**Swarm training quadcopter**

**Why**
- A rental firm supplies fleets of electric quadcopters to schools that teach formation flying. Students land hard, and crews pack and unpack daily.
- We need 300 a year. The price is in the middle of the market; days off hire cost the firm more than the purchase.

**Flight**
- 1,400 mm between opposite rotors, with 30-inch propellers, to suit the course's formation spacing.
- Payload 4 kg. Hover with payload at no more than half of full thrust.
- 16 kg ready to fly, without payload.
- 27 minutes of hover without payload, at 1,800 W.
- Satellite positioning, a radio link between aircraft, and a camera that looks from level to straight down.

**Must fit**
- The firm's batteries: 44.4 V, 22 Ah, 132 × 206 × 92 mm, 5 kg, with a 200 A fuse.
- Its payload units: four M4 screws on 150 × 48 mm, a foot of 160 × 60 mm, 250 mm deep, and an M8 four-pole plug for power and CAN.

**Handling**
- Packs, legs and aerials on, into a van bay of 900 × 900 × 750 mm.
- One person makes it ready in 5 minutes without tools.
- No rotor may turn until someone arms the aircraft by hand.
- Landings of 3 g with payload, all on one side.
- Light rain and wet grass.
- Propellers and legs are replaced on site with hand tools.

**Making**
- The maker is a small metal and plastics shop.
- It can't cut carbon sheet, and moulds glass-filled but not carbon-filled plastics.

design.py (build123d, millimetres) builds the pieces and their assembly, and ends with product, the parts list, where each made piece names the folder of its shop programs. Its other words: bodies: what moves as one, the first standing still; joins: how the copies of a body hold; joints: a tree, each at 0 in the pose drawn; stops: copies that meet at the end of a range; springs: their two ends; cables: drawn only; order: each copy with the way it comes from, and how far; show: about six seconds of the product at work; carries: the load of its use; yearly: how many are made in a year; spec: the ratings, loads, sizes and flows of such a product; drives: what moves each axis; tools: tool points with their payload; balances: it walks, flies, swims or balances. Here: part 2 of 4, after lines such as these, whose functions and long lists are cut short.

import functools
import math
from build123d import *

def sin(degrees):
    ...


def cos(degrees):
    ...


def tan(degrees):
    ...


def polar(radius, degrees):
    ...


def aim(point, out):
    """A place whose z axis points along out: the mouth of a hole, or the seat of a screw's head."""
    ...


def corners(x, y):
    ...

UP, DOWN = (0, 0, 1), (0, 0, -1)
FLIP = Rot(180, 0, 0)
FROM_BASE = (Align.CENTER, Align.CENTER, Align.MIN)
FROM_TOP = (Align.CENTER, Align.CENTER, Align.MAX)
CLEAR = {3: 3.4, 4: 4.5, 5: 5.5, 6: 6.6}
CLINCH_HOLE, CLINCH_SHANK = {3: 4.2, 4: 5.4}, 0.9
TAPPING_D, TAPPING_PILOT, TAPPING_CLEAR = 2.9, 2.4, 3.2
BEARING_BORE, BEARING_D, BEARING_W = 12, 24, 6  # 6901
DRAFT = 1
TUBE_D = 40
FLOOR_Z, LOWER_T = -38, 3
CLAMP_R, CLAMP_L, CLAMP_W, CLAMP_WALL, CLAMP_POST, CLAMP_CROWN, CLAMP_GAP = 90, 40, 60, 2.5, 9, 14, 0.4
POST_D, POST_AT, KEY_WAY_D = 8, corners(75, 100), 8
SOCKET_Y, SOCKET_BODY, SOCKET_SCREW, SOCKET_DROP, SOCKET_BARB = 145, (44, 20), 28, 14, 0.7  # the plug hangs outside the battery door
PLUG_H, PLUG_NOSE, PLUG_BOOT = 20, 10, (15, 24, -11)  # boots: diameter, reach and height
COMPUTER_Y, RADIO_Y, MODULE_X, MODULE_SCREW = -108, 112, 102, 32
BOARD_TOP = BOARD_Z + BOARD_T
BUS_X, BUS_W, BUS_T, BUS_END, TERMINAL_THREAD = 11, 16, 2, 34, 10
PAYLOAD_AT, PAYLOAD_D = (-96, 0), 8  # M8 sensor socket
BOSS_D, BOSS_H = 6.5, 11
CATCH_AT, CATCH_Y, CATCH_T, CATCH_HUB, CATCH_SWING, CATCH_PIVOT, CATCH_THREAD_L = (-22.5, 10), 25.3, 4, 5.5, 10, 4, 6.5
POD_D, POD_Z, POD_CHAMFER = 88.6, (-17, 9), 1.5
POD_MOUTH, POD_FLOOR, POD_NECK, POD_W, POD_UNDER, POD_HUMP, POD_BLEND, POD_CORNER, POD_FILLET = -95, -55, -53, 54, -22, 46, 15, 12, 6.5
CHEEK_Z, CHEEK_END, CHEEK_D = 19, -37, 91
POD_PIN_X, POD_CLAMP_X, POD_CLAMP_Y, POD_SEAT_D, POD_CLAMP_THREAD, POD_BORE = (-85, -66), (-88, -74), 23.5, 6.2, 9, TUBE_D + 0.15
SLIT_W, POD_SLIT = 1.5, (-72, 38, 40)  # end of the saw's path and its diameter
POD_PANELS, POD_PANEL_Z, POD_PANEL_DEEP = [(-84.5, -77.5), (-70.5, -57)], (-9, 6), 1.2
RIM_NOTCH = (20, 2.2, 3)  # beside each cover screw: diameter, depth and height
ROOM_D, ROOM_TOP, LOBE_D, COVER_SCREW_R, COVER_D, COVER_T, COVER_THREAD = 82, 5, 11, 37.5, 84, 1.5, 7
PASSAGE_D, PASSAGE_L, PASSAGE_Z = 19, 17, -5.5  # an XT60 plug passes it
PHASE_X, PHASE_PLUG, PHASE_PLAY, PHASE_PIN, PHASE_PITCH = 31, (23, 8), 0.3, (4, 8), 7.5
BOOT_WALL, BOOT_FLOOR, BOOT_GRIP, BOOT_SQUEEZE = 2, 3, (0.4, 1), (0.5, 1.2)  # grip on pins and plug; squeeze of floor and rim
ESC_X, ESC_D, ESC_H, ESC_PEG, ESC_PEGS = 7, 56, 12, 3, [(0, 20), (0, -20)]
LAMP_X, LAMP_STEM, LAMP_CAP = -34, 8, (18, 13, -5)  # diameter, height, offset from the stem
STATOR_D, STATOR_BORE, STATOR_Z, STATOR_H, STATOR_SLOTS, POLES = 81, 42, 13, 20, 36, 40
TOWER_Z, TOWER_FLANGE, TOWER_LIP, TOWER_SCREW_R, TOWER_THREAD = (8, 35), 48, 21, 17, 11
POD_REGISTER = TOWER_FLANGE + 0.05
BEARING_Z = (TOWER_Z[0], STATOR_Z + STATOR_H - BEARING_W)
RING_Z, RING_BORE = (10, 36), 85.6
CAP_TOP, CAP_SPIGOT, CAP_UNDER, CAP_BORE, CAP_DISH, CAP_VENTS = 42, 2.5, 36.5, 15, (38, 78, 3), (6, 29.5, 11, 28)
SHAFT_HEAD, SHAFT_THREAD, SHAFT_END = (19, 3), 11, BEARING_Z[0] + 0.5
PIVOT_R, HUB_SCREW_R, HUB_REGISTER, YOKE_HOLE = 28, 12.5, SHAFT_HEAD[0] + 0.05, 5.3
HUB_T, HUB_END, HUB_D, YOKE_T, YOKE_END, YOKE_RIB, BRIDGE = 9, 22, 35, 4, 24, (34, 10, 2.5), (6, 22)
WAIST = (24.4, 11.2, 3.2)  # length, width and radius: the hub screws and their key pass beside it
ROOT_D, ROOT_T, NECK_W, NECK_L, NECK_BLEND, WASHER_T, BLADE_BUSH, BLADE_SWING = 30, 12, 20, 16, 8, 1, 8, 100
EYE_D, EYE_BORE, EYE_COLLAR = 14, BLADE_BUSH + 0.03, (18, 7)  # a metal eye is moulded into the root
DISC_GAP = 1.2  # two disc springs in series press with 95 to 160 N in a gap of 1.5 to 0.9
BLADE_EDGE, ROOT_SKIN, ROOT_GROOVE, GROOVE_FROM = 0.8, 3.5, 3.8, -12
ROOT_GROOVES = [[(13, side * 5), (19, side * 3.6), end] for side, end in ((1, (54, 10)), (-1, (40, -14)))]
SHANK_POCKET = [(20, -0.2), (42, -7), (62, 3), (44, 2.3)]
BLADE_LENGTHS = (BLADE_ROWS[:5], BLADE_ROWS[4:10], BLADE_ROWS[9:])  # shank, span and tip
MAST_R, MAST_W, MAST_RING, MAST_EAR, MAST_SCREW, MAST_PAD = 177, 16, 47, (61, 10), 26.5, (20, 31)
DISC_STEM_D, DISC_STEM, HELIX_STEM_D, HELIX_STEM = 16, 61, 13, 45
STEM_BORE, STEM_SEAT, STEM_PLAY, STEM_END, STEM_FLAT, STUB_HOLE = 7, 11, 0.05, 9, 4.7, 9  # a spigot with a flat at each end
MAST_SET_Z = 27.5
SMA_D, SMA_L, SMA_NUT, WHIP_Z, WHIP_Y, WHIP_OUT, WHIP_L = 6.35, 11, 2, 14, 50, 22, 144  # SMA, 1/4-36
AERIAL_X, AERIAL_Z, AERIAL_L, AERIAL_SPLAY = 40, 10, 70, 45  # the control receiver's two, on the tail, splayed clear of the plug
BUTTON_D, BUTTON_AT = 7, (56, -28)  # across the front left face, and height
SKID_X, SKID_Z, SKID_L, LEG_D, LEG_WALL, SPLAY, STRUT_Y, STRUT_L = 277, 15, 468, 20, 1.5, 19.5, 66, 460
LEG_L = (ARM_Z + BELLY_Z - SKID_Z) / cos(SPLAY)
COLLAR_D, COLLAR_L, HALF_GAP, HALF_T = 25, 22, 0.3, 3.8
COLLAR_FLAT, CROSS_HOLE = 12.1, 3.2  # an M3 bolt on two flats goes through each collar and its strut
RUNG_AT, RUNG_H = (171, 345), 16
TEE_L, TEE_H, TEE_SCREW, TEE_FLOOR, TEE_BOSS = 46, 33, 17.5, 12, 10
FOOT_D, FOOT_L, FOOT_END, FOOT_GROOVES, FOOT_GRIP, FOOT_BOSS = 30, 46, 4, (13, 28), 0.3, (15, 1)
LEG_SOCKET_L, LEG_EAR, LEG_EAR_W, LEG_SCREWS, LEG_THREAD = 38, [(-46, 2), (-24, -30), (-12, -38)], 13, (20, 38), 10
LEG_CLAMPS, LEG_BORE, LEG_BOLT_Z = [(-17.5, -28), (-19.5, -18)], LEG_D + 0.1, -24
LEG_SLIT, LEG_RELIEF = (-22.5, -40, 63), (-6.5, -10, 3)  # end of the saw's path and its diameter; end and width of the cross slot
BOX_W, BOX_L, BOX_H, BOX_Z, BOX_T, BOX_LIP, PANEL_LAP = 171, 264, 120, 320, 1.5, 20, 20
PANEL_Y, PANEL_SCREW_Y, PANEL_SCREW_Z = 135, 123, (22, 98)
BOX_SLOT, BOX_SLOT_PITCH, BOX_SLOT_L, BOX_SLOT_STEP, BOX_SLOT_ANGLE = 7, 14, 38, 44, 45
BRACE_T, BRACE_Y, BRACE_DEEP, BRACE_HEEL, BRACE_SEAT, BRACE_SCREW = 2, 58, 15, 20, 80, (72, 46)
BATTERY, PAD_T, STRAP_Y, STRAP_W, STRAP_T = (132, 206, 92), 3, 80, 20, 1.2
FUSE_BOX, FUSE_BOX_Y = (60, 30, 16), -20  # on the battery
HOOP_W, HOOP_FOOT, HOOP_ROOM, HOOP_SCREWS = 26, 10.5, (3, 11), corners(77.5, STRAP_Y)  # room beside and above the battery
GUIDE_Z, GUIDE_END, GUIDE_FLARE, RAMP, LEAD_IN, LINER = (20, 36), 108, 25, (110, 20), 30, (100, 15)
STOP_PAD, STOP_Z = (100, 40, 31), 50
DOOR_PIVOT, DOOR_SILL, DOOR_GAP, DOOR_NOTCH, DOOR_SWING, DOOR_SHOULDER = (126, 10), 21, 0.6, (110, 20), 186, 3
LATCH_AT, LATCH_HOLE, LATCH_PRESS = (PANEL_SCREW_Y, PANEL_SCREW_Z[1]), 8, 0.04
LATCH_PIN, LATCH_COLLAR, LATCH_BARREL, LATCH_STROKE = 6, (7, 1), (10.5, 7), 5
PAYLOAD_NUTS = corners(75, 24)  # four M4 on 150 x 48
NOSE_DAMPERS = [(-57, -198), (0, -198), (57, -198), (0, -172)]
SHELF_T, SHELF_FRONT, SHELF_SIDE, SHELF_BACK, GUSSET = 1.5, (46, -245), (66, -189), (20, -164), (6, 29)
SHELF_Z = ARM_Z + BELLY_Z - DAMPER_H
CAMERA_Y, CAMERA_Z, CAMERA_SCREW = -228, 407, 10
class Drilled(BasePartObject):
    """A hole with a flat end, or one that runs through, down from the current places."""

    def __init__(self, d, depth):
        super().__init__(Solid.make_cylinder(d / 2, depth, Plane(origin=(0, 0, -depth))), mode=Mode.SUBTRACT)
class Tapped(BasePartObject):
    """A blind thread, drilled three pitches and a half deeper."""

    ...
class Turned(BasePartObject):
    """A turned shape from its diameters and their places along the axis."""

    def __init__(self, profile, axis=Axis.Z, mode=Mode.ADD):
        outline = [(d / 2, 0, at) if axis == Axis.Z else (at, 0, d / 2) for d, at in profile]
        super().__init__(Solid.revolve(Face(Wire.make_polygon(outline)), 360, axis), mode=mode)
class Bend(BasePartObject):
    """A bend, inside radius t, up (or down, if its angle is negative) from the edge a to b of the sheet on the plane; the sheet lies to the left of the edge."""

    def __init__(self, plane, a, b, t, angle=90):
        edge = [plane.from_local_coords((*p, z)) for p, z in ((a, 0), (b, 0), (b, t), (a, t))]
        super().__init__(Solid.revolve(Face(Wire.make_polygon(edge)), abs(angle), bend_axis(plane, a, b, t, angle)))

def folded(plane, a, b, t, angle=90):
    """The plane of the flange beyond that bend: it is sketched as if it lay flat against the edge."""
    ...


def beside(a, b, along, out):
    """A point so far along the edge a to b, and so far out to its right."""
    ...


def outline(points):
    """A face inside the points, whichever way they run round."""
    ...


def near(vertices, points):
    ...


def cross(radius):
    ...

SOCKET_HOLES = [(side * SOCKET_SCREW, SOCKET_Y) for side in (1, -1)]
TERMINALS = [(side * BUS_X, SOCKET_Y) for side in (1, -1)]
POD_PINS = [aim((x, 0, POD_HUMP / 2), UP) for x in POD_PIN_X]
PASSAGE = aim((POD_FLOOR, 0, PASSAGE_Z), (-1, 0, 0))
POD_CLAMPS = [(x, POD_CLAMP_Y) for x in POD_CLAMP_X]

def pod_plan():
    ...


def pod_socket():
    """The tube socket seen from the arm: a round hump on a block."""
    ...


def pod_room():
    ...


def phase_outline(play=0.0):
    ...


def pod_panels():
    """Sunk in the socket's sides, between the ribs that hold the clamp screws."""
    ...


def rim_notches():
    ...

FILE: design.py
def make_pod_base():
    """Clamps the arm tube, carries the motor on its deck and houses the speed controller."""
    with BuildPart() as base:
        with BuildSketch(Plane.XY.offset(POD_Z[0])):
            add(pod_plan())
        extrude(amount=CHEEK_Z - POD_Z[0])
        chamfer([e for e in base.edges().group_by(Axis.Z)[0] if e.center().X > POD_NECK + 0.1], POD_CHAMFER)
        with BuildSketch(Plane.XY.offset(POD_Z[0])):
            add(rim_notches())
        extrude(amount=RIM_NOTCH[2], mode=Mode.SUBTRACT)
        with BuildSketch(Plane.XY.offset(POD_Z[1])):
            Circle(CHEEK_D / 2)
            with Locations((CHEEK_END, 0)):
                Rectangle(POD_D, POD_D, align=(Align.MIN, Align.CENTER))
        extrude(amount=CHEEK_Z, mode=Mode.SUBTRACT)
        with BuildSketch(Plane.YZ.offset(POD_MOUTH)):
            add(pod_socket())
        extrude(amount=POD_NECK - POD_MOUTH)
        Turned([(0, POD_MOUTH), (POD_BORE + 1, POD_MOUTH), (POD_BORE, POD_MOUTH + 0.5), (POD_BORE, POD_FLOOR), (0, POD_FLOOR)], Axis.X, Mode.SUBTRACT)
        with BuildSketch(Plane.XY.offset(POD_Z[0])):
            add(pod_room())
        extrude(amount=ROOM_TOP - POD_Z[0], mode=Mode.SUBTRACT)
        with Locations(PASSAGE):
            Drilled(PASSAGE_D, PASSAGE_L)
        with Locations((0, 0, POD_Z[1])):
            Drilled(POD_REGISTER, POD_Z[1] - TOWER_Z[0])
            Drilled(TOWER_LIP, 6)
            with Locations(cross(TOWER_SCREW_R)):
                Drilled(CLEAR[4], 6)
        with BuildSketch(Plane.XY.offset(ROOM_TOP)):
            add(phase_outline(PHASE_PLAY))
        extrude(amount=POD_Z[1] - ROOM_TOP, mode=Mode.SUBTRACT)
        for side in (1, -1):
            with BuildSketch(Plane.XZ.offset(side * POD_W / 2)):
                add(pod_panels())
            extrude(amount=-side * POD_PANEL_DEEP, mode=Mode.SUBTRACT)
        with Locations([aim((x, y, POD_Z[0]), DOWN) for x, y in cross(COVER_SCREW_R)]):
            Tapped(3, COVER_THREAD)
        with Locations(POD_PINS):
            Drilled(3, 4)
        for x, y in POD_CLAMPS:
            with Locations((x, y, CHEEK_Z)):
                Drilled(POD_SEAT_D, CHEEK_Z - POD_Z[1])
                Drilled(CLEAR[3], CHEEK_Z)
            with Locations((x, y, 0)):
                Tapped(3, POD_CLAMP_THREAD)
        with BuildSketch():
            with Locations((POD_SLIT[0] - 20, POD_SLIT[1])):
                SlotCenterToCenter(40, POD_SLIT[2])
        extrude(amount=SLIT_W / 2, both=True, mode=Mode.SUBTRACT)
    return base.part


def make_pod_cover():
    """Closes the base from below, and is the speed controller's heat sink."""
    with BuildPart() as cover:
        with BuildSketch():
            Circle(COVER_D / 2)
            with Locations(cross(COVER_SCREW_R)):
                Circle(CLEAR[3] / 2, mode=Mode.SUBTRACT)
            with Locations((LAMP_X, 0)):
                Circle(LAMP_STEM / 2 + 0.1, mode=Mode.SUBTRACT)
            with Locations([(ESC_X + x, y) for x, y in ESC_PEGS]):
                Circle(ESC_PEG / 2 + 0.1, mode=Mode.SUBTRACT)
            with PolarLocations(COVER_SCREW_R, 2, 90):  # drains
                Circle(1.5, mode=Mode.SUBTRACT)
        extrude(amount=COVER_T)
    return cover.part


TOWER_BORE, TOWER_SEAT, LIP_Z = BEARING_D + 0.02, STATOR_BORE - 0.05, BEARING_Z[1] + BEARING_W
TOWER_THREADS = [aim((x, y, TOWER_Z[0]), DOWN) for x, y in cross(TOWER_SCREW_R)]
TOWER_OUTSIDE = [(TOWER_FLANGE - 0.6, TOWER_Z[0]), (TOWER_FLANGE, TOWER_Z[0] + 0.3), (TOWER_FLANGE, STATOR_Z), (TOWER_SEAT, STATOR_Z),
                 (TOWER_SEAT, TOWER_Z[1] - 1), (TOWER_SEAT - 2, TOWER_Z[1])]
TOWER_INSIDE = [(TOWER_BORE + 0.6, TOWER_Z[0]), (TOWER_BORE, TOWER_Z[0] + 0.3), (TOWER_BORE, LIP_Z), (TOWER_LIP, LIP_Z), (TOWER_LIP, TOWER_Z[1])]


def make_stator_tower():
    """Both bearings slide into one bore with retaining compound, which holds them hot and cold; its lip takes the thrust"""
    with BuildPart() as tower:
        Turned(TOWER_OUTSIDE + TOWER_INSIDE[::-1])
        with Locations(TOWER_THREADS):
            Tapped(4, TOWER_THREAD)
    return tower.part


SPACER_D, SPACER_L = BEARING_D - 0.2, BEARING_Z[1] - BEARING_Z[0] - BEARING_W


def make_bearing_spacer():
    """Between the outer rings"""
    with BuildPart() as spacer:
        Turned([(TOWER_LIP, 0), (SPACER_D, 0), (SPACER_D, SPACER_L), (TOWER_LIP, SPACER_L)])
    return spacer.part


INNER_BORE, INNER_END, INNER_BELLY = BEARING_BORE + 0.1, (15, 2), TOWER_LIP - 0.6
INNER_OUTSIDE = [(INNER_END[0], SPACER_L), (INNER_END[0], SPACER_L - INNER_END[1]), (INNER_BELLY, SPACER_L - INNER_END[1]),
                 (INNER_BELLY, INNER_END[1]), INNER_END, (INNER_END[0], 0)]


def make_inner_spacer():
    """Takes the shaft screw's force between the inner rings, past the balls; its belly centres it for the shaft"""
    with BuildPart() as spacer:
        Turned([(INNER_BORE, SPACER_L), *INNER_OUTSIDE, (INNER_BORE, 0)])
    return spacer.part


JOURNAL_D, SHAFT_SEAT, SHAFT_TOP = BEARING_BORE - 0.005, CAP_BORE + 0.04, CAP_TOP + SHAFT_HEAD[1]  # the journal is h5
SHAFT_OUTSIDE = [(JOURNAL_D - 1, SHAFT_END), (JOURNAL_D, SHAFT_END + 0.5), (JOURNAL_D, LIP_Z), (SHAFT_SEAT - 0.6, LIP_Z), (SHAFT_SEAT, LIP_Z + 0.8),
                 (SHAFT_SEAT, CAP_TOP), (SHAFT_HEAD[0], CAP_TOP), (SHAFT_HEAD[0], SHAFT_TOP - 0.5), (SHAFT_HEAD[0] - 1, SHAFT_TOP)]


def make_rotor_shaft():
    """Pressed into the bell cap; its head takes the thrust and centres the propeller hub.
    It slides through the inner rings, which its screw clamps, so the balls keep their play. No drive torque passes it"""
    with BuildPart() as shaft:
        Turned([(0, SHAFT_END), *SHAFT_OUTSIDE, (0, SHAFT_TOP)])
        with Locations(aim((0, 0, SHAFT_END), DOWN)):
            Tapped(5, SHAFT_THREAD)
    return shaft.part


CAP_FIT, CAP_LOW = RING_BORE - 0.05, RING_Z[1] - CAP_SPIGOT
CAP_OUTSIDE = [(CAP_FIT - 0.8, CAP_LOW), (CAP_FIT, CAP_LOW + 0.4), (CAP_FIT, RING_Z[1]), (POD_D - 0.8, RING_Z[1]), (POD_D, RING_Z[1] + 0.4),
               (POD_D, CAP_TOP - 1.5), (POD_D - 3, CAP_TOP)]
CAP_INSIDE = [(ROOM_D, CAP_LOW), (ROOM_D, CAP_UNDER), (CAP_BORE, CAP_UNDER), (CAP_BORE, CAP_TOP - 0.5), (CAP_BORE + 1, CAP_TOP)]


def make_bell_cap():
    count, radius, wide, sweep = CAP_VENTS
    with BuildPart() as cap:
        Turned(CAP_OUTSIDE + CAP_INSIDE[::-1])
        with BuildSketch(Plane.XY.offset(CAP_TOP)):
            Circle(CAP_DISH[1] / 2)
            Circle(CAP_DISH[0] / 2, mode=Mode.SUBTRACT)
        extrude(amount=-CAP_DISH[2], mode=Mode.SUBTRACT)
        with BuildSketch(Plane.XY.offset(CAP_TOP)):  # cooling vents
            with PolarLocations(0, count):
                SlotArc(Edge.make_circle(radius, start_angle=-sweep / 2, end_angle=sweep / 2), wide)
        extrude(amount=CAP_UNDER - CAP_TOP, mode=Mode.SUBTRACT)
        with Locations([(x, y, CAP_TOP) for x, y in cross(HUB_SCREW_R)]):
            Drilled(3, CAP_TOP - CAP_UNDER)
    return cap.part


PHASE_PINS = [(PHASE_X, k * PHASE_PITCH) for k in (-1, 0, 1)]
ESC_TOP = POD_Z[0] + ESC_H
PLUG_FACE = ESC_TOP + BOOT_FLOOR - BOOT_SQUEEZE[0]


def make_stator():
    """Laminated core with its 36 coils. They end in a rigid three-pin plug, potted on, which the slot in the pod's deck clocks"""
    with BuildPart() as stator:
        with BuildSketch():
            Circle(26)
            Circle(STATOR_BORE / 2, mode=Mode.SUBTRACT)
            with PolarLocations(25, STATOR_SLOTS):
                Rectangle(STATOR_D / 2 - 25.1, 3.6, align=(Align.MIN, Align.CENTER))
        extrude(amount=STATOR_H)
        with BuildSketch(Plane.XY.offset(-2.5)):
            with PolarLocations(32.5, STATOR_SLOTS):
                Trapezoid(6.2, 11, 86, rotation=90)
        extrude(amount=STATOR_H + 5)
        with BuildSketch(Plane.XY.offset(-1)):
            add(phase_outline())
        extrude(amount=PLUG_FACE - STATOR_Z + 1)
        with Locations([(x, y, ESC_TOP - STATOR_Z) for x, y in PHASE_PINS]):
            (d, deep), free = PHASE_PIN, PLUG_FACE - ESC_TOP
            Turned([(0, free), (d, free), (d, 1 - deep), (d - 2, -deep), (0, -deep)])
    return stator.part


BOOT_H = ROOM_TOP + BOOT_SQUEEZE[1] - PLUG_FACE


def make_phase_boot():
    """Keeps rain from the phase contacts. It hugs the plug and each pin; the cover squeezes its floor round each socket,
    and its rim round the deck's slot. Drawn free, from the plug's face"""
    with BuildPart() as boot:
        with BuildSketch(Plane.XY.offset(-BOOT_FLOOR)):
            SlotOverall(*[size + 2 * BOOT_WALL for size in PHASE_PLUG], rotation=90)
            with Locations([(0, y) for _, y in PHASE_PINS]):
                Circle((PHASE_PIN[0] - BOOT_GRIP[0]) / 2, mode=Mode.SUBTRACT)
        extrude(amount=BOOT_FLOOR + BOOT_H)
        with BuildSketch():
            SlotOverall(*[size - BOOT_GRIP[1] for size in PHASE_PLUG], rotation=90)
        extrude(amount=BOOT_H, mode=Mode.SUBTRACT)
    return boot.part


def make_magnet_ring():
    """Steel ring with its 40 magnets."""
    high = RING_Z[1] - RING_Z[0]
    with BuildPart() as ring:
        Turned([(RING_BORE, 0), (POD_D, 0), (POD_D, high), (RING_BORE, high)])
        with BuildSketch(Plane.XY.offset(STATOR_Z - RING_Z[0])):
            with PolarLocations(STATOR_D / 2 + 0.4, POLES):
                Rectangle(2.2, 5.2, align=(Align.MIN, Align.CENTER))
        extrude(amount=STATOR_H)
    return ring.part


def make_speed_controller():
    """Potted in its cup. Two pegs clock it on the cover, so its three sockets meet the stator's pins as the cover closes"""
    with BuildPart() as esc:
        with BuildSketch():
            Circle(ESC_D / 2)
            with Locations((PHASE_X - ESC_X - 3, 0)):
                RectangleRounded(PHASE_PLUG[1] + 12, PHASE_PLUG[0] + 6, 4)
        extrude(amount=ESC_H)
        with Locations((10 - ESC_D / 2, 0, 5)):
            Box(20, ESC_D, ESC_H, align=(Align.MAX, Align.CENTER, Align.MIN), mode=Mode.SUBTRACT)
        with Locations(ESC_PEGS):
            Cylinder(ESC_PEG / 2, COVER_T - 0.2, align=FROM_TOP)
        with Locations([(x - ESC_X, y, ESC_H) for x, y in PHASE_PINS]):
            Turned([(0, 0), (PHASE_PIN[0] + 1.6, 0), (PHASE_PIN[0], -0.8), (PHASE_PIN[0], -PHASE_PIN[1] - 1), (0, -PHASE_PIN[1] - 1)], mode=Mode.SUBTRACT)
    return esc.part


def make_lamp():
    with BuildPart() as lamp:
        with Locations((LAMP_CAP[2], 0)):
            Cylinder(LAMP_CAP[0] / 2, LAMP_CAP[1], align=FROM_TOP)
        fillet(lamp.edges().sort_by(Axis.Z)[0], 3)
        Cylinder(LAMP_STEM / 2, 4, align=FROM_BASE)
    return lamp.part


# ---------------------------------------------------------------- propeller
PIVOTS = [(PIVOT_R, 0), (-PIVOT_R, 0)]


def make_hub_plate():
    with BuildPart() as hub:
        with BuildSketch() as plan:
            SlotCenterToCenter(2 * PIVOT_R, HUB_END)
            Circle(HUB_D / 2)
            fillet([v for v in plan.vertices() if abs(v.X) < HUB_D / 2], POD_FILLET)
            Circle(HUB_REGISTER / 2, mode=Mode.SUBTRACT)
            with Locations(cross(HUB_SCREW_R)):
                Circle(CLEAR[3] / 2, mode=Mode.SUBTRACT)
            with Locations(PIVOTS):
                Circle(5 / 2, mode=Mode.SUBTRACT)
        extrude(amount=HUB_T)
    return hub.part


def root_plan():
    """A blade's eye, which flows into its neck."""
    with BuildSketch() as plan:
        Circle(ROOT_D / 2)
        Rectangle(2 * NECK_L, NECK_W, align=(Align.MIN, Align.CENTER))
        fillet([v for v in plan.vertices() if 0 < v.X < ROOT_D / 2 - 1], NECK_BLEND)
    return plan.sketch


def make_hub_yoke():
    """Upper hub plate; the blades' necks meet the bridge under it at the ends of their swing."""
    with BuildPart() as yoke:
        with BuildSketch():
            SlotCenterToCenter(2 * PIVOT_R, YOKE_END)
            with Locations(PIVOTS):
                Circle(YOKE_HOLE / 2, mode=Mode.SUBTRACT)
        extrude(amount=YOKE_T)
        with BuildSketch(Plane.XY.offset(YOKE_T)):
            SlotOverall(*YOKE_RIB[:2])
        extrude(amount=YOKE_RIB[2])
        with BuildSketch():
            Rectangle(2 * PIVOT_R - NECK_W, BRIDGE[1])
            with PolarLocations(PIVOT_R, 2):
                Circle(ROOT_D / 2 + 0.5, mode=Mode.SUBTRACT)
                for side in (1, -1):
                    add(root_plan(), rotation=side * BLADE_SWING, mode=Mode.SUBTRACT)
        extrude(amount=-BRIDGE[0])
        with BuildSketch():
            with Locations([(0, side * (WAIST[1] + YOKE_END) / 2) for side in (1, -1)]):
                RectangleRounded(WAIST[0], YOKE_END, WAIST[2])
        extrude(amount=BRIDGE[0], both=True, mode=Mode.SUBTRACT)
    return yoke.part


BUSH_H, BUSH_BORE, BUSH_FIT = ROOT_T + 2 * WASHER_T + DISC_GAP, 5.1, BLADE_BUSH - 0.1
BUSH_OUTSIDE = [(BUSH_FIT - 0.6, BUSH_H), (BUSH_FIT, BUSH_H - 0.3), (BUSH_FIT, 0.3), (BUSH_FIT - 0.6, 0)]


def make_blade_bush():
    """The blade swings on it; the screw is tightened against it, and two disc springs give the friction"""
    with BuildPart() as bush:
        Turned([(BUSH_BORE, BUSH_H), *BUSH_OUTSIDE, (BUSH_BORE, 0)])
    return bush.part


EYE_HALF = [(EYE_D, ROOT_T / 2), (EYE_D, EYE_COLLAR[1] / 2), (EYE_COLLAR[0], EYE_COLLAR[1] / 2)]
EYE_OUTSIDE = EYE_HALF + [(d, -z) for d, z in EYE_HALF[::-1]]


def make_blade_eye():
    """Swings on the bush, and spreads the blade's pull over the root, which is keyed on its collar"""
    with BuildPart() as eye:
        Turned([(EYE_BORE, ROOT_T / 2), *EYE_OUTSIDE, (EYE_BORE, -ROOT_T / 2)])
    return eye.part


def airfoil(x, lead, trail, lead_z, trail_z, thick, land=BLADE_EDGE):
    """A section with a full back and a nearly flat face, its mass well forward, and a drafted land at each edge."""
    stations, fullness = (0, 0.03, 0.1, 0.3, 0.55, 0.8, 1), (0, 0.46, 0.82, 1, 0.7, 0.28, 0)
    nose, tail, inset = Vector(x, lead, lead_z), Vector(x, trail, trail_z), land / 2 * tan(DRAFT)
    sides = [[nose + (tail - nose) * s + Vector(0, inset * (2 * s - 1), way * (land / 2 + (thick - land) * share * f)) for s, f in zip(stations, fullness)]
             for way, share in ((1, 0.7), (-1, 0.3))]
    back, face = [Edge.make_spline(points, parameters=[s ** 0.7 for s in stations]) for points in sides]
    lands = [Edge.make_line(a, b) for a, b in ((sides[0][-1], tail), (tail, sides[1][-1]), (sides[1][0], nose), (nose, sides[0][0]))]
    return Face(Wire([back, *lands[:2], face, *lands[2:]]))


@functools.cache
def blade_form():
    with BuildPart() as form:
        with BuildSketch():
            add(root_plan())
        extrude(amount=ROOT_T / 2, both=True, taper=DRAFT)
        split(bisect_by=Plane.YZ.offset(NECK_L), keep=Keep.BOTTOM)
        for rows in BLADE_LENGTHS:
            loft([airfoil(*row) for row in rows])
    return form.part


def root_pockets():
    """Neck and shank are cored out from below to an even skin, by grooves that run with the load; the ring round the eye stays solid"""
    with BuildPart() as pockets:
        with BuildSketch(Plane.XY.offset(GROOVE_FROM)) as plan:
            add(outline(SHANK_POCKET))
            fillet(plan.vertices(), 1.2)
            for points in ROOT_GROOVES:
                with BuildLine(mode=Mode.PRIVATE) as groove:
                    FilletPolyline(*points, radius=ROOT_T / 2)
                SlotArc(groove.wire(), ROOT_GROOVE)
        extrude(amount=ROOT_T - GROOVE_FROM, taper=DRAFT)
        with Locations((0, 0, -ROOT_SKIN)):
            add(blade_form(), mode=Mode.INTERSECT)
    return pockets.part


@functools.cache
def make_blade_ccw():
    """30 x 15 inch, anticlockwise."""
    with BuildPart() as blade:
        add(blade_form())
        add(root_pockets(), mode=Mode.SUBTRACT)
        Turned([(0, ROOT_T / 2), *EYE_OUTSIDE, (0, -ROOT_T / 2)], mode=Mode.SUBTRACT)
    return blade.part


def make_blade_cw():
    with BuildPart() as blade:
        add(mirror(make_blade_ccw(), Plane.XZ, mode=Mode.PRIVATE))
    return blade.part


# ---------------------------------------------------------------- masts and aerials
MAST_SCREWS = [(0, side * MAST_SCREW) for side in (1, -1)]
MAST_SET = aim((0, MAST_PAD[0] / 2, MAST_SET_Z), (0, 1, 0))


def mast_half(pad):
    with BuildSketch() as section:
        Circle(MAST_RING / 2)
        Rectangle(MAST_EAR[0], 2 * MAST_EAR[1])
        if pad:
            Rectangle(*MAST_PAD, align=(Align.CENTER, Align.MIN))
        with Locations((0, CLAMP_GAP)):
            Rectangle(2 * TUBE_D, TUBE_D, align=(Align.CENTER, Align.MAX), mode=Mode.SUBTRACT)
        fillet([v for v in section.vertices() if abs(math.hypot(v.X, v.Y) - MAST_RING / 2) < 0.01], 2.6)
        Circle(TUBE_D / 2, mode=Mode.SUBTRACT)
    return section.sketch

def make_mast_saddle():
    with BuildPart() as saddle:
        with BuildSketch(Plane.YZ):
            add(mast_half(True))
        extrude(amount=MAST_W / 2, both=True)
        with Locations([(x, y, MAST_EAR[1]) for x, y in MAST_SCREWS]):
            Drilled(CLEAR[3], MAST_EAR[1])
        with Locations((0, 0, MAST_PAD[1])):
            Drilled(STEM_SEAT, MAST_PAD[1])
        with Locations(MAST_SET):
            Drilled(3, MAST_PAD[0] / 2)
    return saddle.part


def make_mast_strap():
    with BuildPart() as strap:
        with BuildSketch(Plane.YZ):
            add(mast_half(False))
        extrude(amount=MAST_W / 2, both=True)
        with Locations([(x, y, MAST_EAR[1]) for x, y in MAST_SCREWS]):
            Drilled(3, MAST_EAR[1])
    return strap.part


STEM_D = STEM_SEAT - STEM_PLAY
STEM_TIP = [(STEM_D - 1, -STEM_END), (STEM_D, 0.5 - STEM_END), (STEM_D, 0)]


def mast_stem(wide, length):
    """Hollow for the aerial's cable and its small plug. Both flats lie in one plane, so the saddle's set screw gives the compass its heading."""
    end = [(STEM_BORE, -STEM_END), *STEM_TIP, (wide, 0)]
    with BuildPart() as stem:
        Turned(end + [(d, length - z) for d, z in end[::-1]])
        with Locations((0, STEM_FLAT, -STEM_END), (0, STEM_FLAT, length)):
            Box(STEM_SEAT, STEM_SEAT, STEM_END, align=(Align.CENTER, Align.MIN, Align.MIN), mode=Mode.SUBTRACT)
    return stem.part


def aerial_seat():
    """The socket in an antenna's foot, with a flat for the stem's."""
    with BuildPart() as seat:
        Cylinder(STEM_SEAT / 2, STEM_END + 0.5, align=FROM_BASE)
        split(bisect_by=Plane.XZ.offset(-STEM_FLAT - STEM_PLAY))
    return seat.part


def make_disc_stem():
    return mast_stem(DISC_STEM_D, DISC_STEM)


def make_helix_stem():
    return mast_stem(HELIX_STEM_D, HELIX_STEM)


def make_disc_antenna():
    with BuildPart() as disc:
        Turned([(0, 0), (54, 0), (60, 2), (60, 7), (62, 7), (62, 12), (56, 16), (43, 17), (42, 20), (36, 21.5), (0, 22)])
        add(aerial_seat(), mode=Mode.SUBTRACT)
    return disc.part


def make_helix_antenna():
    with BuildPart() as helix:
        Turned([(0, 0), (28, 0), (30, 1), (30, 16), (28, 17), (23, 17), (23, 57), (24, 57), (24, 59), (22, 60), (0, 60)])
        add(aerial_seat(), mode=Mode.SUBTRACT)
    return helix.part


def elbow_aerial(length):
    """Coupling nut along z, elbow, and the rod that hangs along x."""
    with BuildPart() as aerial:
        Turned([(0, 0), (11, 0), (11, 11), (9.5, 11), (9.5, WHIP_OUT + 3), (7.5, WHIP_OUT + 5), (0, WHIP_OUT + 5)])
        with Locations((0, 0, WHIP_OUT)):
            Turned([(0, 0), (9, 0), (9, 14), (10, 15), (9, length - 2), (6, length), (0, length)], Axis.X)
        with Locations(FLIP):
            Drilled(SMA_D, 7)
    return aerial.part


def make_whip():
    return elbow_aerial(WHIP_L)


def make_receiver_aerial():
    return elbow_aerial(AERIAL_L)


def make_sma_socket():
    """Bulkhead socket"""
    with BuildPart() as socket:
        with BuildSketch():
            RegularPolygon(4, 6, major_radius=False)
        extrude(amount=-2)
        Cylinder(SMA_D / 2, SMA_L, align=FROM_BASE)
        Cylinder(2, 7, align=FROM_TOP)
    return socket.part


def make_button():
    with BuildPart() as button:
        Turned([(0, -14), (BUTTON_D, -14), (BUTTON_D, 0), (11, 0), (11, 2), (9, 2), (9, 6), (6, 8), (0, 8.5)])
    return button.part


# ---------------------------------------------------------------- landing gear
LEG_THREADS = [Rot(0, SPLAY, 0) * Pos(-back, 0, 0) for back in LEG_SCREWS]
LEG_CLAMP_SEATS = [aim((x, -LEG_EAR_W / 2, z), (0, -1, 0)) for x, z in LEG_CLAMPS]
LEG_BORE_Z = TEE_FLOOR + STRUT_L - LEG_L
LEG_BOLT = aim((0, -COLLAR_FLAT, LEG_BOLT_Z), (0, -1, 0))
STRUT_HOLES = [aim((0, -LEG_D / 2, LEG_L + LEG_BOLT_Z - TEE_FLOOR), (0, -1, 0))] + [aim((LEG_D / 2, 0, along - TEE_FLOOR), (1, 0, 0)) for along in RUNG_AT]


def leg_socket_side():
    """The top lies flat under the lower plate; the ear tapers away from the strut."""
    return [(x, -x * tan(SPLAY)) for x in (COLLAR_D / 2, LEG_EAR[0][0])] + LEG_EAR + [(COLLAR_D / 2, -LEG_SOCKET_L)]


def leg_keyhole():
    with BuildSketch() as keyhole:
        Circle(COLLAR_D / 2)
        Rectangle(-LEG_EAR[0][0], LEG_EAR_W, align=(Align.MAX, Align.CENTER))
        fillet([v for v in keyhole.vertices() if -COLLAR_D / 2 < v.X < 0], POD_FILLET)
        Rectangle(-2 * LEG_EAR[0][0], 2 * COLLAR_FLAT, mode=Mode.INTERSECT)
    return keyhole.sketch


def make_leg_socket():
    """The slit runs the whole length of the bore, and a cross slot frees the near jaw from the top: 100 N a screw closes it on the strut."""
    with BuildPart() as socket:
        with BuildSketch(Plane.XY.offset(-LEG_SOCKET_L)):
            add(leg_keyhole())
        extrude(amount=2 * LEG_SOCKET_L)
        with BuildSketch(Plane.XZ):
            add(outline([(x + (x > 0), z - (x > 0 and z > -LEG_SOCKET_L) * tan(SPLAY)) for x, z in leg_socket_side()]))
        extrude(amount=COLLAR_D, both=True, mode=Mode.INTERSECT)
        Turned([(0, -LEG_SOCKET_L), (LEG_BORE + 1, -LEG_SOCKET_L), (LEG_BORE, 0.5 - LEG_SOCKET_L), (LEG_BORE, LEG_BORE_Z), (0, LEG_BORE_Z)], mode=Mode.SUBTRACT)
        with Locations(LEG_THREADS):
            Tapped(4, LEG_THREAD)
        with Locations(LEG_CLAMP_SEATS):
            Drilled(3, LEG_EAR_W)
            Drilled(CLEAR[3], LEG_EAR_W / 2)
        with BuildSketch(Plane.XZ):
            with Locations((LEG_SLIT[0] - 20, LEG_SLIT[1])):
                SlotCenterToCenter(40, LEG_SLIT[2])
        extrude(amount=SLIT_W / 2, both=True, mode=Mode.SUBTRACT)
        with BuildSketch(Plane.XZ.offset(-SLIT_W / 2)):
            with Locations((LEG_RELIEF[0] - 20, LEG_RELIEF[1])):
                SlotCenterToCenter(40, LEG_RELIEF[2])
        extrude(amount=COLLAR_D, mode=Mode.SUBTRACT)
        with Locations(LEG_BOLT):
            Drilled(CROSS_HOLE, COLLAR_D)
    return socket.part


def leg_tube(length):
    with BuildPart() as tube:
        with BuildSketch():
            Circle(LEG_D / 2)
            Circle(LEG_D / 2 - LEG_WALL, mode=Mode.SUBTRACT)
        extrude(amount=length)
    return tube.part


def make_strut():
    with BuildPart() as strut:
        add(leg_tube(STRUT_L))
        with Locations(STRUT_HOLES):
            Drilled(CROSS_HOLE, LEG_D)
    return strut.part


def make_skid():
    return leg_tube(SKID_L)


RUNG_SCREWS = [(side * STRUT_Y, 0) for side in (1, -1)]
TEE_SEAT, TEE_PILOT = (-TEE_SCREW, TEE_SCREW), (TEE_SCREW, TEE_SCREW)


def make_rung_half():
    """Two of these clamp a pair of struts, which run along y. Each bolt presses both collars on its strut, and pins them to it."""
    with BuildPart() as half:
        with Locations(RUNG_SCREWS):
            Cylinder(COLLAR_D / 2, COLLAR_L, rotation=(90, 0, 0))
        with BuildSketch(Plane.XY.offset(HALF_GAP)):
            Rectangle(2 * STRUT_Y + 2 * COLLAR_D, COLLAR_L)
        extrude(amount=COLLAR_FLAT - HALF_GAP, taper=DRAFT, mode=Mode.INTERSECT)
        with BuildSketch(Plane.XY.offset(HALF_GAP)):
            Rectangle(2 * STRUT_Y, RUNG_H)
        extrude(amount=HALF_T - HALF_GAP, taper=DRAFT)
        with Locations(RUNG_SCREWS):
            Cylinder(LEG_D / 2, COLLAR_L, rotation=(90, 0, 0), mode=Mode.SUBTRACT)
            Cylinder(CLEAR[3] / 2, COLLAR_D, mode=Mode.SUBTRACT)
    return half.part


def tee_troughs(past):
    """The skid along x, and the strut along y on a floor that leans by the draft."""
    with BuildPart() as troughs:
        with Locations((0, LEG_D / 2 + 1, 0)):
            Cylinder(LEG_D / 2, TEE_H - LEG_D / 2 + past, rotation=(-90, 0, 0), align=FROM_BASE)
        split(bisect_by=Plane((0, TEE_FLOOR, LEG_D / 2), z_dir=(0, 1, -tan(DRAFT))))
        Cylinder(LEG_D / 2, TEE_L + 2 * past, rotation=(0, 90, 0))
    return troughs.part


def make_tee_half():
    """Two of these clamp a strut to its skid; the screw of each goes into the boss of the other."""
    with BuildPart() as half:
        Cylinder(COLLAR_D / 2, TEE_L, rotation=(0, 90, 0))
        Cylinder(COLLAR_D / 2 - 0.01, TEE_H, rotation=(-90, 0, 0), align=FROM_BASE)
        with BuildSketch(Plane.XY.offset(HALF_GAP)):
            with Locations((0, TEE_H)):
                Rectangle(TEE_L, 2 * TEE_H, align=(Align.CENTER, Align.MAX))
        extrude(amount=COLLAR_D, taper=DRAFT, mode=Mode.INTERSECT)
        with BuildSketch(Plane.XY.offset(HALF_GAP)):
            web = [(TEE_L / 2 - 0.5, 0), (TEE_L / 2 - 0.5, TEE_SCREW + 2), (LEG_D / 2, TEE_H - 1)]
            add(outline(web + [(-x, y) for x, y in web[::-1]]))
        extrude(amount=HALF_T - HALF_GAP, taper=DRAFT)
        with BuildSketch(Plane.XY.offset(HALF_GAP)):
            with Locations(TEE_PILOT):
                Circle(BOSS_D / 2)
        extrude(amount=TEE_BOSS - HALF_GAP, taper=DRAFT)
        with Locations((*TEE_SEAT, HALF_T)):
            Drilled(TAPPING_CLEAR, HALF_T)
        with Locations(TEE_PILOT):
            Cone(TAPPING_PILOT / 2 + 0.06, TAPPING_PILOT / 2 - 0.06, TEE_BOSS, align=FROM_BASE, mode=Mode.SUBTRACT)
        add(tee_troughs(1), mode=Mode.SUBTRACT)
    return half.part


FOOT_BORE = LEG_D - FOOT_GRIP
FOOT_INSIDE = [(FOOT_BORE + 2, FOOT_L), (FOOT_BORE, FOOT_L - 1), (FOOT_BORE, FOOT_END), (0, FOOT_END)]


def foot_outside():
    points = [(0, 0), (FOOT_BOSS[0] - 0.6, 0), FOOT_BOSS, (FOOT_D - 7, FOOT_BOSS[1]), (FOOT_D - 1, 3), (FOOT_D, 5)]
    for z in FOOT_GROOVES:
        points += [(FOOT_D, z - 2), (FOOT_D - 3, z - 1), (FOOT_D - 3, z + 1), (FOOT_D, z + 2)]
    return points + [(FOOT_D, FOOT_L - 10), (FOOT_D - 2.5, FOOT_L - 9), (FOOT_D - 2.5, FOOT_L - 1), (FOOT_D - 4.5, FOOT_L)]


def make_foot():
    """Stretches over the skid's end."""
    with BuildPart() as foot:
        Turned(foot_outside() + FOOT_INSIDE)
    return foot.part


def on_leg(out, along):
    """x and z of a point so far along the strut from the skid, and so far outboard of it."""
    return SKID_X - along * sin(SPLAY) + out * cos(SPLAY), SKID_Z + along * cos(SPLAY) + out * sin(SPLAY)


# Each fold: the edge where its bend begins, the fold on whose flange it lies (None: the base), and its angle if that is not 90 upward.
BRACE_TAB = [(x, z - BOX_Z) for x, z in (on_leg(-COLLAR_FLAT - 2 * BRACE_T, RUNG_AT[1] + way * COLLAR_L / 2) for way in (-1, 1))]
BRACE_FOLDS = [((BRACE_SEAT, -2 * BRACE_T), (-BRACE_SEAT, -2 * BRACE_T), None), (*BRACE_TAB, None, -90), (*[(-x, y) for x, y in BRACE_TAB[::-1]], None, -90)]


def make_cross_brace():
    """Ties two struts together under the battery box; its tabs lie on the upper rungs' collars, under the nuts of their bolts."""
    t = BRACE_T
    heel = on_leg(-COLLAR_FLAT - 3 * t, RUNG_AT[1] - BRACE_HEEL)
    side = [(BOX_W / 2 + 7, -BRACE_DEEP), (heel[0], heel[1] - BOX_Z), *BRACE_TAB, (BOX_W / 2 + 3, -2 * t)]
    seat_holes, tab_holes = [(BRACE_SEAT + way * BRACE_SCREW[0], BRACE_Y - BRACE_SCREW[1] - 2 * t) for way in (1, -1)], [(COLLAR_L / 2, STRUT_Y - BRACE_Y - t)]
    with BuildPart() as brace:
        with BuildSketch():
            add(outline(side + [(-x, y) for x, y in side[::-1]]))
        extrude(amount=t)
        for (a, b, _, *angle), holes in zip(BRACE_FOLDS, (seat_holes, tab_holes, tab_holes)):
            far = [beside(a, b, along, holes[0][1] + 6) for along in (math.dist(a, b), 0)]
            Bend(Plane.XY, a, b, t, *angle)
            with BuildSketch(folded(Plane.XY, a, b, t, *angle)) as flange:
                add(outline([a, b, *far]))
                fillet(near(flange.vertices(), far), 3)
                with Locations([beside(a, b, *hole) for hole in holes]):
                    Circle(CLEAR[3] / 2, mode=Mode.SUBTRACT)
            extrude(amount=t)
    return brace.part


# ---------------------------------------------------------------- battery box and camera
def slanted_slots(wide, high, angle):
    """Staggered rows of slanted slots that fill a field, cut short at its border."""
    reach, (c, s) = (wide / 2 - BOX_SLOT / 2, high / 2 - BOX_SLOT / 2), polar(1, angle)
    with BuildSketch() as field:
        for row in range(-12, 13):
            x, y = -s * row * BOX_SLOT_PITCH, c * row * BOX_SLOT_PITCH
            spans = [sorted(((-r - p) / w, (r - p) / w)) for r, p, w in zip(reach, (x, y), (c, s))]
            for k in range(-5, 6):
                middle, half = (k + row % 2 / 2) * BOX_SLOT_STEP, (BOX_SLOT_L - BOX_SLOT) / 2
                a, b = max(middle - half, spans[0][0], spans[1][0]), min(middle + half, spans[0][1], spans[1][1])
                if b - a > 4:
                    with Locations((x + c * (a + b) / 2, y + s * (a + b) / 2)):
                        SlotCenterToCenter(b - a, BOX_SLOT, rotation=angle)
    return field.sketch


def side_edges(x, half, parents=(None, None)):
    return [((x, -half), (x, half), parents[0]), ((-x, half), (-x, -half), parents[1])]


TRAY_FLAT, TRAY_WALL = BOX_W / 2 - 2 * BOX_T, BOX_H - 4 * BOX_T
TRAY_FOLDS = side_edges(TRAY_FLAT, BOX_L / 2) + side_edges(TRAY_FLAT + TRAY_WALL, BOX_L / 2, (0, 1))
STRAP_X = BATTERY[0] / 2 + STRAP_T / 2
PANEL_SCREWS = [(-PANEL_SCREW_Y, z) for z in PANEL_SCREW_Z]
WALL_NUTS = PANEL_SCREWS + [DOOR_PIVOT]


def make_battery_tray():
    """Floor, slotted sides and two lips to hang by, from one blank."""
    t = BOX_T
    with BuildPart() as tray:
        with BuildSketch():
            Rectangle(2 * TRAY_FLAT, BOX_L)
            with Locations(corners(*BRACE_SCREW)):
                Circle(CLINCH_HOLE[3] / 2, mode=Mode.SUBTRACT)
            with Locations(POST_AT):  # the key reaches the box bolts
                Circle(KEY_WAY_D / 2, mode=Mode.SUBTRACT)
            with Locations(PAYLOAD_NUTS):
                Circle(CLINCH_HOLE[4] / 2, mode=Mode.SUBTRACT)
            with Locations(HOOP_SCREWS):
                Circle(CLEAR[3] / 2, mode=Mode.SUBTRACT)
            with Locations(corners(STRAP_X, STRAP_Y)[:2]):
                SlotOverall(STRAP_W + 5, 4, rotation=90, mode=Mode.SUBTRACT)
            with GridLocations(58, 54, 2, 4):
                RectangleRounded(44, 38, 8, mode=Mode.SUBTRACT)
        extrude(amount=t)
        for k, side in enumerate((1, -1)):
            wall = folded(Plane.XY, *TRAY_FOLDS[k][:2], t)
            Bend(Plane.XY, *TRAY_FOLDS[k][:2], t)
            with BuildSketch(wall):
                with Locations((side * (TRAY_FLAT + TRAY_WALL / 2), 0)):
                    Rectangle(TRAY_WALL, BOX_L)
                    add(slanted_slots(BOX_H - 22, BOX_L - 2 * PANEL_LAP - 6, side * BOX_SLOT_ANGLE), mode=Mode.SUBTRACT)
                with Locations([(side * (TRAY_FLAT + z - 2 * t), y) for y, z in WALL_NUTS]):
                    Circle(CLINCH_HOLE[3] / 2, mode=Mode.SUBTRACT)
                with Locations((side * (TRAY_FLAT + LATCH_AT[1] - 2 * t), LATCH_AT[0])):
                    Circle(LATCH_PIN / 2 + 0.4, mode=Mode.SUBTRACT)
            extrude(amount=t)
            Bend(wall, *TRAY_FOLDS[k + 2][:2], t)
            with BuildSketch(folded(wall, *TRAY_FOLDS[k + 2][:2], t)):
                with Locations((side * (TRAY_FLAT + TRAY_WALL + BOX_LIP / 2 - t), 0)):
                    Rectangle(BOX_LIP - 2 * t, BOX_L)
                with Locations([(side * (2 * TRAY_FLAT + TRAY_WALL - x), y) for x, y in POST_AT if x > 0]):
                    Circle(CLEAR[4] / 2, mode=Mode.SUBTRACT)
            extrude(amount=t)
    return tray.part


HOOP_H = PAD_T + BATTERY[2] + HOOP_ROOM[1] + BOX_T
HOOP_FLAT, HOOP_LEG = BATTERY[0] / 2 + HOOP_ROOM[0] - BOX_T, HOOP_H - 4 * BOX_T
HOOP_ANKLE, GUIDE_L = HOOP_FLAT + HOOP_LEG, STRAP_Y + GUIDE_END
GUIDE_EDGES = [HOOP_ANKLE + 3 * BOX_T - z for z in GUIDE_Z]
FOOT_FOLDS = [((a[0], y + a[1]), (b[0], y + b[1]), leg, -90) for a, b, leg in side_edges(HOOP_ANKLE, HOOP_W / 2, (0, 1)) for y in (0, 2 * STRAP_Y)]
LEAD_IN_FOLDS = [((RAMP[0] / 2, HOOP_W / 2), (-RAMP[0] / 2, HOOP_W / 2), None, -LEAD_IN),
                 *[(*[(side * x, GUIDE_L) for x in GUIDE_EDGES[::side]], leg, -LEAD_IN) for leg, side in enumerate((1, -1))]]
HOOP_FOLDS = side_edges(HOOP_FLAT, HOOP_W / 2) + FOOT_FOLDS + LEAD_IN_FOLDS


def make_battery_hoop():
    """The battery's front end slides under it, where no hand could reach a strap. Two rails, flared at the door, guide the battery there,
    and a ramp leads it under the liner. Drawn with its feet up"""
    t, half = BOX_T, HOOP_W / 2
    planes = {None: Plane.XY, **{leg: folded(Plane.XY, a, b, t) for leg, (a, b, _) in enumerate(HOOP_FOLDS[:2])}}
    low, high = GUIDE_EDGES
    flank = [(HOOP_FLAT, -half), (HOOP_ANKLE, -half), (HOOP_ANKLE, half), (low, half), (low, 2 * STRAP_Y - half), (HOOP_ANKLE, 2 * STRAP_Y - half),
             (HOOP_ANKLE, 2 * STRAP_Y + half), (low, 2 * STRAP_Y + half), (low, GUIDE_L), (high, GUIDE_L), (high, half), (HOOP_FLAT, half)]
    with BuildPart() as hoop:
        with BuildSketch():
            Rectangle(2 * HOOP_FLAT, HOOP_W)
        extrude(amount=t)
        for leg, side in enumerate((1, -1)):
            Bend(Plane.XY, *HOOP_FOLDS[leg][:2], t)
            with BuildSketch(planes[leg]) as wall:
                add(outline([(side * x, y) for x, y in flank]))
                fillet(near(wall.vertices(), [(side * x, y) for x, y in (flank[3], flank[4], flank[7], flank[10])]), 5)
            extrude(amount=t)
        for (a, b, parent, angle), reach in zip(HOOP_FOLDS[2:], [HOOP_FOOT] * len(FOOT_FOLDS) + [RAMP[1], GUIDE_FLARE, GUIDE_FLARE]):
            far = [beside(a, b, along, reach) for along in (math.dist(a, b), 0)]
            Bend(planes[parent], a, b, t, angle)
            with BuildSketch(folded(planes[parent], a, b, t, angle)) as flange:
                add(outline([a, b, *far]))
                fillet(near(flange.vertices(), far), 3)
                if angle == -90:
                    with Locations(beside(a, b, half, HOOP_SCREWS[0][0] - HOOP_FLAT - 3 * t)):
                        Circle(CLINCH_HOLE[3] / 2, mode=Mode.SUBTRACT)
            extrude(amount=t)
    return hoop.part


PANEL_FLAT = BOX_W / 2 + 0.1 - BOX_T
PANEL_FOLDS = side_edges(PANEL_FLAT, BOX_H / 2)


def make_end_panel():
    """Wraps round the tray's front end."""
    t = BOX_T
    with BuildPart() as panel:
        with BuildSketch():
            Rectangle(2 * PANEL_FLAT, BOX_H)
            add(slanted_slots(2 * PANEL_FLAT - 10, BOX_H - 12, BOX_SLOT_ANGLE), mode=Mode.SUBTRACT)
        extrude(amount=t)
        for (a, b, _), side in zip(PANEL_FOLDS, (1, -1)):
            Bend(Plane.XY, a, b, t)
            with BuildSketch(folded(Plane.XY, a, b, t)) as lap:
                far = [beside(a, b, along, PANEL_LAP - 2 * t) for along in (BOX_H, 0)]
                add(outline([a, b, *far]))
                fillet(near(lap.vertices(), far), 3)
                with Locations([(side * (PANEL_FLAT + PANEL_Y - PANEL_SCREW_Y - 2 * t), z - BOX_H / 2) for z in PANEL_SCREW_Z]):
                    Circle(CLEAR[3] / 2, mode=Mode.SUBTRACT)
            extrude(amount=t)
    return panel.part


DOOR_FLAT = BOX_W / 2 + DOOR_GAP - BOX_T
DOOR_FOLDS = [((DOOR_FLAT, DOOR_SILL), (DOOR_FLAT, BOX_H), None), ((-DOOR_FLAT, BOX_H), (-DOOR_FLAT, DOOR_SILL), None)]


def make_battery_door():
    """Swings down under the box on two shoulder screws, and is held shut by two spring plungers.
    The battery's leads leave by its notch, so it is shut before the plug goes in, and the plug is pulled without opening it"""
    t, top = BOX_T, BOX_H - DOOR_NOTCH[1]
    with BuildPart() as door:
        with BuildSketch():
            with Locations((0, DOOR_SILL)):
                Rectangle(2 * DOOR_FLAT, BOX_H - DOOR_SILL, align=(Align.CENTER, Align.MIN))
            with Locations((0, BOX_H)):
                RectangleRounded(DOOR_NOTCH[0], 2 * DOOR_NOTCH[1], 10, mode=Mode.SUBTRACT)
            with Locations((0, (DOOR_SILL + top) / 2)):
                add(slanted_slots(2 * DOOR_FLAT - 10, top - DOOR_SILL - 12, BOX_SLOT_ANGLE), mode=Mode.SUBTRACT)
        extrude(amount=t)
        for (a, b, _), side in zip(DOOR_FOLDS, (1, -1)):
            Bend(Plane.XY, a, b, t)
            with BuildSketch(folded(Plane.XY, a, b, t)) as lap:
                ends = [(side * x, z) for x, z in ((DOOR_FLAT, 2 * t), (DOOR_FLAT + PANEL_LAP - 2 * t, 2 * t), (DOOR_FLAT + PANEL_LAP - 2 * t, BOX_H))]
                add(outline([*ends, (side * DOOR_FLAT, BOX_H)]))
                fillet(near(lap.vertices(), ends), 3)
                for (y, z), d in ((DOOR_PIVOT, CATCH_PIVOT + 0.3), (LATCH_AT, LATCH_HOLE)):
                    with Locations((side * (DOOR_FLAT + PANEL_Y - y - 2 * t), z)):
                        Circle(d / 2, mode=Mode.SUBTRACT)
            extrude(amount=t)
    return door.part


SHELF_FOLDS = [(SHELF_FRONT, SHELF_SIDE, None), ((-SHELF_SIDE[0], SHELF_SIDE[1]), (-SHELF_FRONT[0], SHELF_FRONT[1]), None)]
CAMERA_HOLES = [(side * CAMERA_SCREW, CAMERA_Y) for side in (1, -1)]


def make_camera_shelf():
    """Drawn with its gussets up."""
    side = [SHELF_FRONT, SHELF_SIDE, SHELF_BACK]
    with BuildPart() as shelf:
        with BuildSketch():
            add(outline(side + [(-x, y) for x, y in side[::-1]]))
            with Locations(NOSE_DAMPERS + CAMERA_HOLES):
                Circle(CLEAR[3] / 2, mode=Mode.SUBTRACT)
        extrude(amount=SHELF_T)
        for (a, b, _), deep in zip(SHELF_FOLDS, (GUSSET, GUSSET[::-1])):
            Bend(Plane.XY, a, b, SHELF_T)
            with BuildSketch(folded(Plane.XY, a, b, SHELF_T)) as gusset:
                far = [beside(a, b, math.dist(a, b), deep[1]), beside(a, b, 0, deep[0])]
                add(outline([a, b, *far]))
                fillet(near(gusset.vertices(), far), 3)
            extrude(amount=SHELF_T)
    return shelf.part


GIMBAL_TOP = SHELF_Z - SHELF_T - CAMERA_Z


def make_gimbal_frame():
    """Fixed part of the camera unit: foot, yoke and the tilt motor's case, about the tilt axis."""
    with BuildPart() as frame:
        with BuildSketch(Plane.XZ) as yoke:
            with Locations((0, GIMBAL_TOP - 11)):
                Rectangle(52, GIMBAL_TOP - 11, align=(Align.CENTER, Align.MAX))
            fillet(yoke.vertices().group_by(Axis.Y)[-1], 5)
            with Locations((0, GIMBAL_TOP - 15)):
                Rectangle(46, GIMBAL_TOP, align=(Align.CENTER, Align.MAX), mode=Mode.SUBTRACT)
        extrude(amount=7, both=True)
        with Locations((0, 0, GIMBAL_TOP)):
            Box(2 * CAMERA_SCREW + 10, 14, 6, align=FROM_TOP)
            Cylinder(6, 12, align=FROM_TOP)
        Turned([(0, 14.2), (22, 14.2), (22, 25), (19, 27), (0, 27)], Axis.X)
        Turned([(0, -27), (12, -27), (14, -26), (14, -14.2), (0, -14.2)], Axis.X)
        with Locations((30, 0, GIMBAL_TOP - 21)):
            Box(12, 18, 18)
        Turned([(0, -20), (5.05, -20), (5.05, 20), (0, 20)], Axis.X, Mode.SUBTRACT)
        with Locations([(x, 0, GIMBAL_TOP) for x, _ in CAMERA_HOLES]):
            Drilled(3, 5.5)
    return frame.part


def make_camera():
    with BuildPart() as camera:
        Box(28, 22, 26)
        fillet(camera.edges(), 3)
        Turned([(0, -19.9), (5, -19.9), (5, 19.9), (0, 19.9)], Axis.X)
        with Locations(Rot(90, 0, 0)):
            Turned([(0, 10), (15, 10), (15, 15), (18, 16), (18, 22), (14, 22), (12, 20.5), (0, 21.5)])
    return camera.part


# ---------------------------------------------------------------- bought units
def cased_unit(size, threads=(), ports=()):
    """A case with tapped holes in its underside and keyed sockets in its sides."""
    with BuildPart() as unit:
        with BuildSketch():
            RectangleRounded(size[0], size[1], 3)
        extrude(amount=size[2])
        chamfer(unit.edges().group_by(Axis.Z)[-1], 1)
        for x in threads:
            with Locations(aim((x, 0, 0), DOWN)):
                Drilled(3, 6)
        for x, y in ports:
            with Locations((x, y, size[2] / 2)):
                Box(*((3, 7) if abs(x) == size[0] / 2 else (7, 3)), 4.5, mode=Mode.SUBTRACT)
    return unit.part


CONTROLLER, COMPUTER, RADIO, RTK, RECEIVER = (46, 86, 18), (80, 56, 20), (80, 50, 18), (30, 50, 12), (24, 40, 10)


def make_flight_controller():
    return cased_unit(CONTROLLER, ports=[(side * CONTROLLER[0] / 2, y) for side in (1, -1) for y in (-27, -15, -5, 5, 15, 27)] + [(10, -CONTROLLER[1] / 2)])


def make_computer():
    return cased_unit(COMPUTER, (MODULE_SCREW, -MODULE_SCREW), [(x, COMPUTER[1] / 2) for x in (-14, 0, 14)] + [(-COMPUTER[0] / 2, y) for y in (0, 14)]
                      + [(COMPUTER[0] / 2, 0)])


def make_radio():
    return cased_unit(RADIO, (MODULE_SCREW, -MODULE_SCREW), [(0, -RADIO[1] / 2), (-14, -RADIO[1] / 2), (RADIO[0] / 2, 0), (-RADIO[0] / 2, 0)])


def make_rtk_receiver():
    return cased_unit(RTK, ports=[(-RTK[0] / 2, 5), (-RTK[0] / 2, -15), (0, -RTK[1] / 2)])


def make_receiver():
    return cased_unit(RECEIVER, ports=[(RECEIVER[0] / 2, y) for y in (-10, 5)])


def make_battery():
    """Its leads leave the fuse's box, and lie back over it to the plug."""
    with BuildPart() as battery:
        Box(*BATTERY, align=FROM_BASE)
        fillet(battery.edges(), 3)
        with BuildSketch(Plane.XY.offset(BATTERY[2])):
            with Locations((0, FUSE_BOX_Y)):
                RectangleRounded(*FUSE_BOX[:2], 3)
        extrude(amount=FUSE_BOX[2])
    return battery.part


def make_battery_pad():
    with BuildPart() as pad:
        with BuildSketch():
            RectangleRounded(BATTERY[0] - 4, BATTERY[1] - 4, 5)
        extrude(amount=PAD_T)
    return pad.part


def make_hoop_liner():
    """Stuck under the hoop and its ramp, and drawn free: the battery squeezes it by 4, one that has swollen by 5% by 8.5"""
    (wide, thick), knee = LINER, HOOP_W / 2 + 2 * BOX_T * tan(LEAD_IN / 2)
    end = Vector(knee, 0) + Vector(polar(RAMP[1], -LEAD_IN))
    with BuildPart() as liner:
        with BuildSketch(Plane.YZ) as section:
            inner = (knee + thick * tan(LEAD_IN / 2), thick)
            add(outline([(-HOOP_W / 2, 0), (knee, 0), (end.X, end.Y), (end.X + thick * sin(LEAD_IN), end.Y + thick * cos(LEAD_IN)), inner, (-HOOP_W / 2, thick)]))
            fillet(near(section.vertices(), [inner]), thick)
        extrude(amount=wide / 2, both=True)
    return liner.part


def make_battery_stop():
    """One on the end panel and one on the door, which squeezes the battery between them."""
    with BuildPart() as stop:
        with BuildSketch():
            RectangleRounded(*STOP_PAD[:2], 5)
        extrude(amount=STOP_PAD[2])
    return stop.part


def make_battery_strap():
    """Round the battery and under the tray's floor."""
    high = BOX_T + PAD_T + BATTERY[2]
    with BuildPart() as strap:
        with BuildSketch(Plane.XZ) as loop:
            with Locations((0, high / 2)):
                Rectangle(BATTERY[0], high)
            fillet(loop.vertices().group_by(Axis.Y)[-1], 3)
            inside = loop.sketch
            offset(amount=STRAP_T)
            add(inside, mode=Mode.SUBTRACT)
        extrude(amount=STRAP_W / 2, both=True)
    return strap.part


def plug_nose(play):
    """Two cut corners key it."""
    with BuildSketch() as nose:
        Rectangle(SOCKET_BODY[0] - 4 + play, SOCKET_BODY[1] - 4 + play)
        chamfer(nose.vertices().group_by(Axis.X)[0], 3)
    return nose.sketch


BARB_Z, TERMINAL_Z = 5, BOARD_TOP - FLOOR_Z


def make_battery_socket():
    """Its flange lies on the lower plate, its mouth points down, and a rib stands between its two terminals."""
    with BuildPart() as socket:
        with BuildSketch():
            RectangleRounded(2 * SOCKET_SCREW + 9, SOCKET_BODY[1] + 3, 3)
            with Locations([(x, 0) for x, _ in SOCKET_HOLES]):
                Circle(1.5, mode=Mode.SUBTRACT)
        extrude(amount=5)
        with BuildSketch(Plane.XY.offset(-SOCKET_DROP)):
            RectangleRounded(*SOCKET_BODY, 2)
        extrude(amount=SOCKET_DROP + TERMINAL_Z)
        with Locations((0, 0, TERMINAL_Z)):
            Box(3, SOCKET_BODY[1], 8, align=FROM_BASE)
        with BuildSketch(Plane.XZ):
            barb = [(SOCKET_BODY[0] / 2, BARB_Z - SOCKET_DROP - 2.5), (SOCKET_BODY[0] / 2 + SOCKET_BARB, BARB_Z - SOCKET_DROP)]
            add(outline(barb + [(-x, z) for x, z in barb[::-1]]))
        extrude(amount=4, both=True)
        with BuildSketch(Plane.XY.offset(-SOCKET_DROP)):
            add(plug_nose(0.1))
        extrude(amount=PLUG_NOSE, mode=Mode.SUBTRACT)
        with Locations([(x, 0, TERMINAL_Z) for x, _ in TERMINALS]):
            Drilled(6, TERMINAL_THREAD)
    return socket.part


def make_battery_plug():
    """Right-angled. Its two latches hook over the socket's barbs, and let go when their tails are squeezed."""
    (d, reach, low), side = PLUG_BOOT, SOCKET_BODY[0] / 2
    inner, outer, hook = side + SOCKET_BARB + 0.3, side + SOCKET_BARB + 1.8, BARB_Z + 0.05
    latch = [(side, -9), (inner, -9), (inner + 1.5, -19), (outer + 1.5, -19), (outer, -9), (outer, hook + 3), (inner, hook + 3),
             (side + 0.1, hook + 0.6), (side + 0.1, hook), (inner, hook), (inner, -7), (side, -7)]
    with BuildPart() as plug:
        with BuildSketch():
            add(plug_nose(0))
        extrude(amount=PLUG_NOSE)
        with BuildSketch():
            RectangleRounded(*SOCKET_BODY, 2)
        extrude(amount=-PLUG_H)
        with BuildSketch(Plane.XZ):
            with Locations([(x, low) for x, _ in TERMINALS]):
                Circle(d / 2)
        extrude(amount=reach)
        with BuildSketch(Plane.XZ):
            for way in (1, -1):
                add(outline([(way * x, z) for x, z in latch]))
        extrude(amount=5, both=True)
    return plug.part


def make_payload_socket():
    """Its flange lies under the shell's floor."""
    with BuildPart() as socket:
        Turned([(0, 12), (PAYLOAD_D, 12), (PAYLOAD_D, 0), (12, 0), (12, -2), (10, -2), (10, -9), (7, -9), (7, -3), (0, -3)])
    return socket.part


OUTLET_H = 24
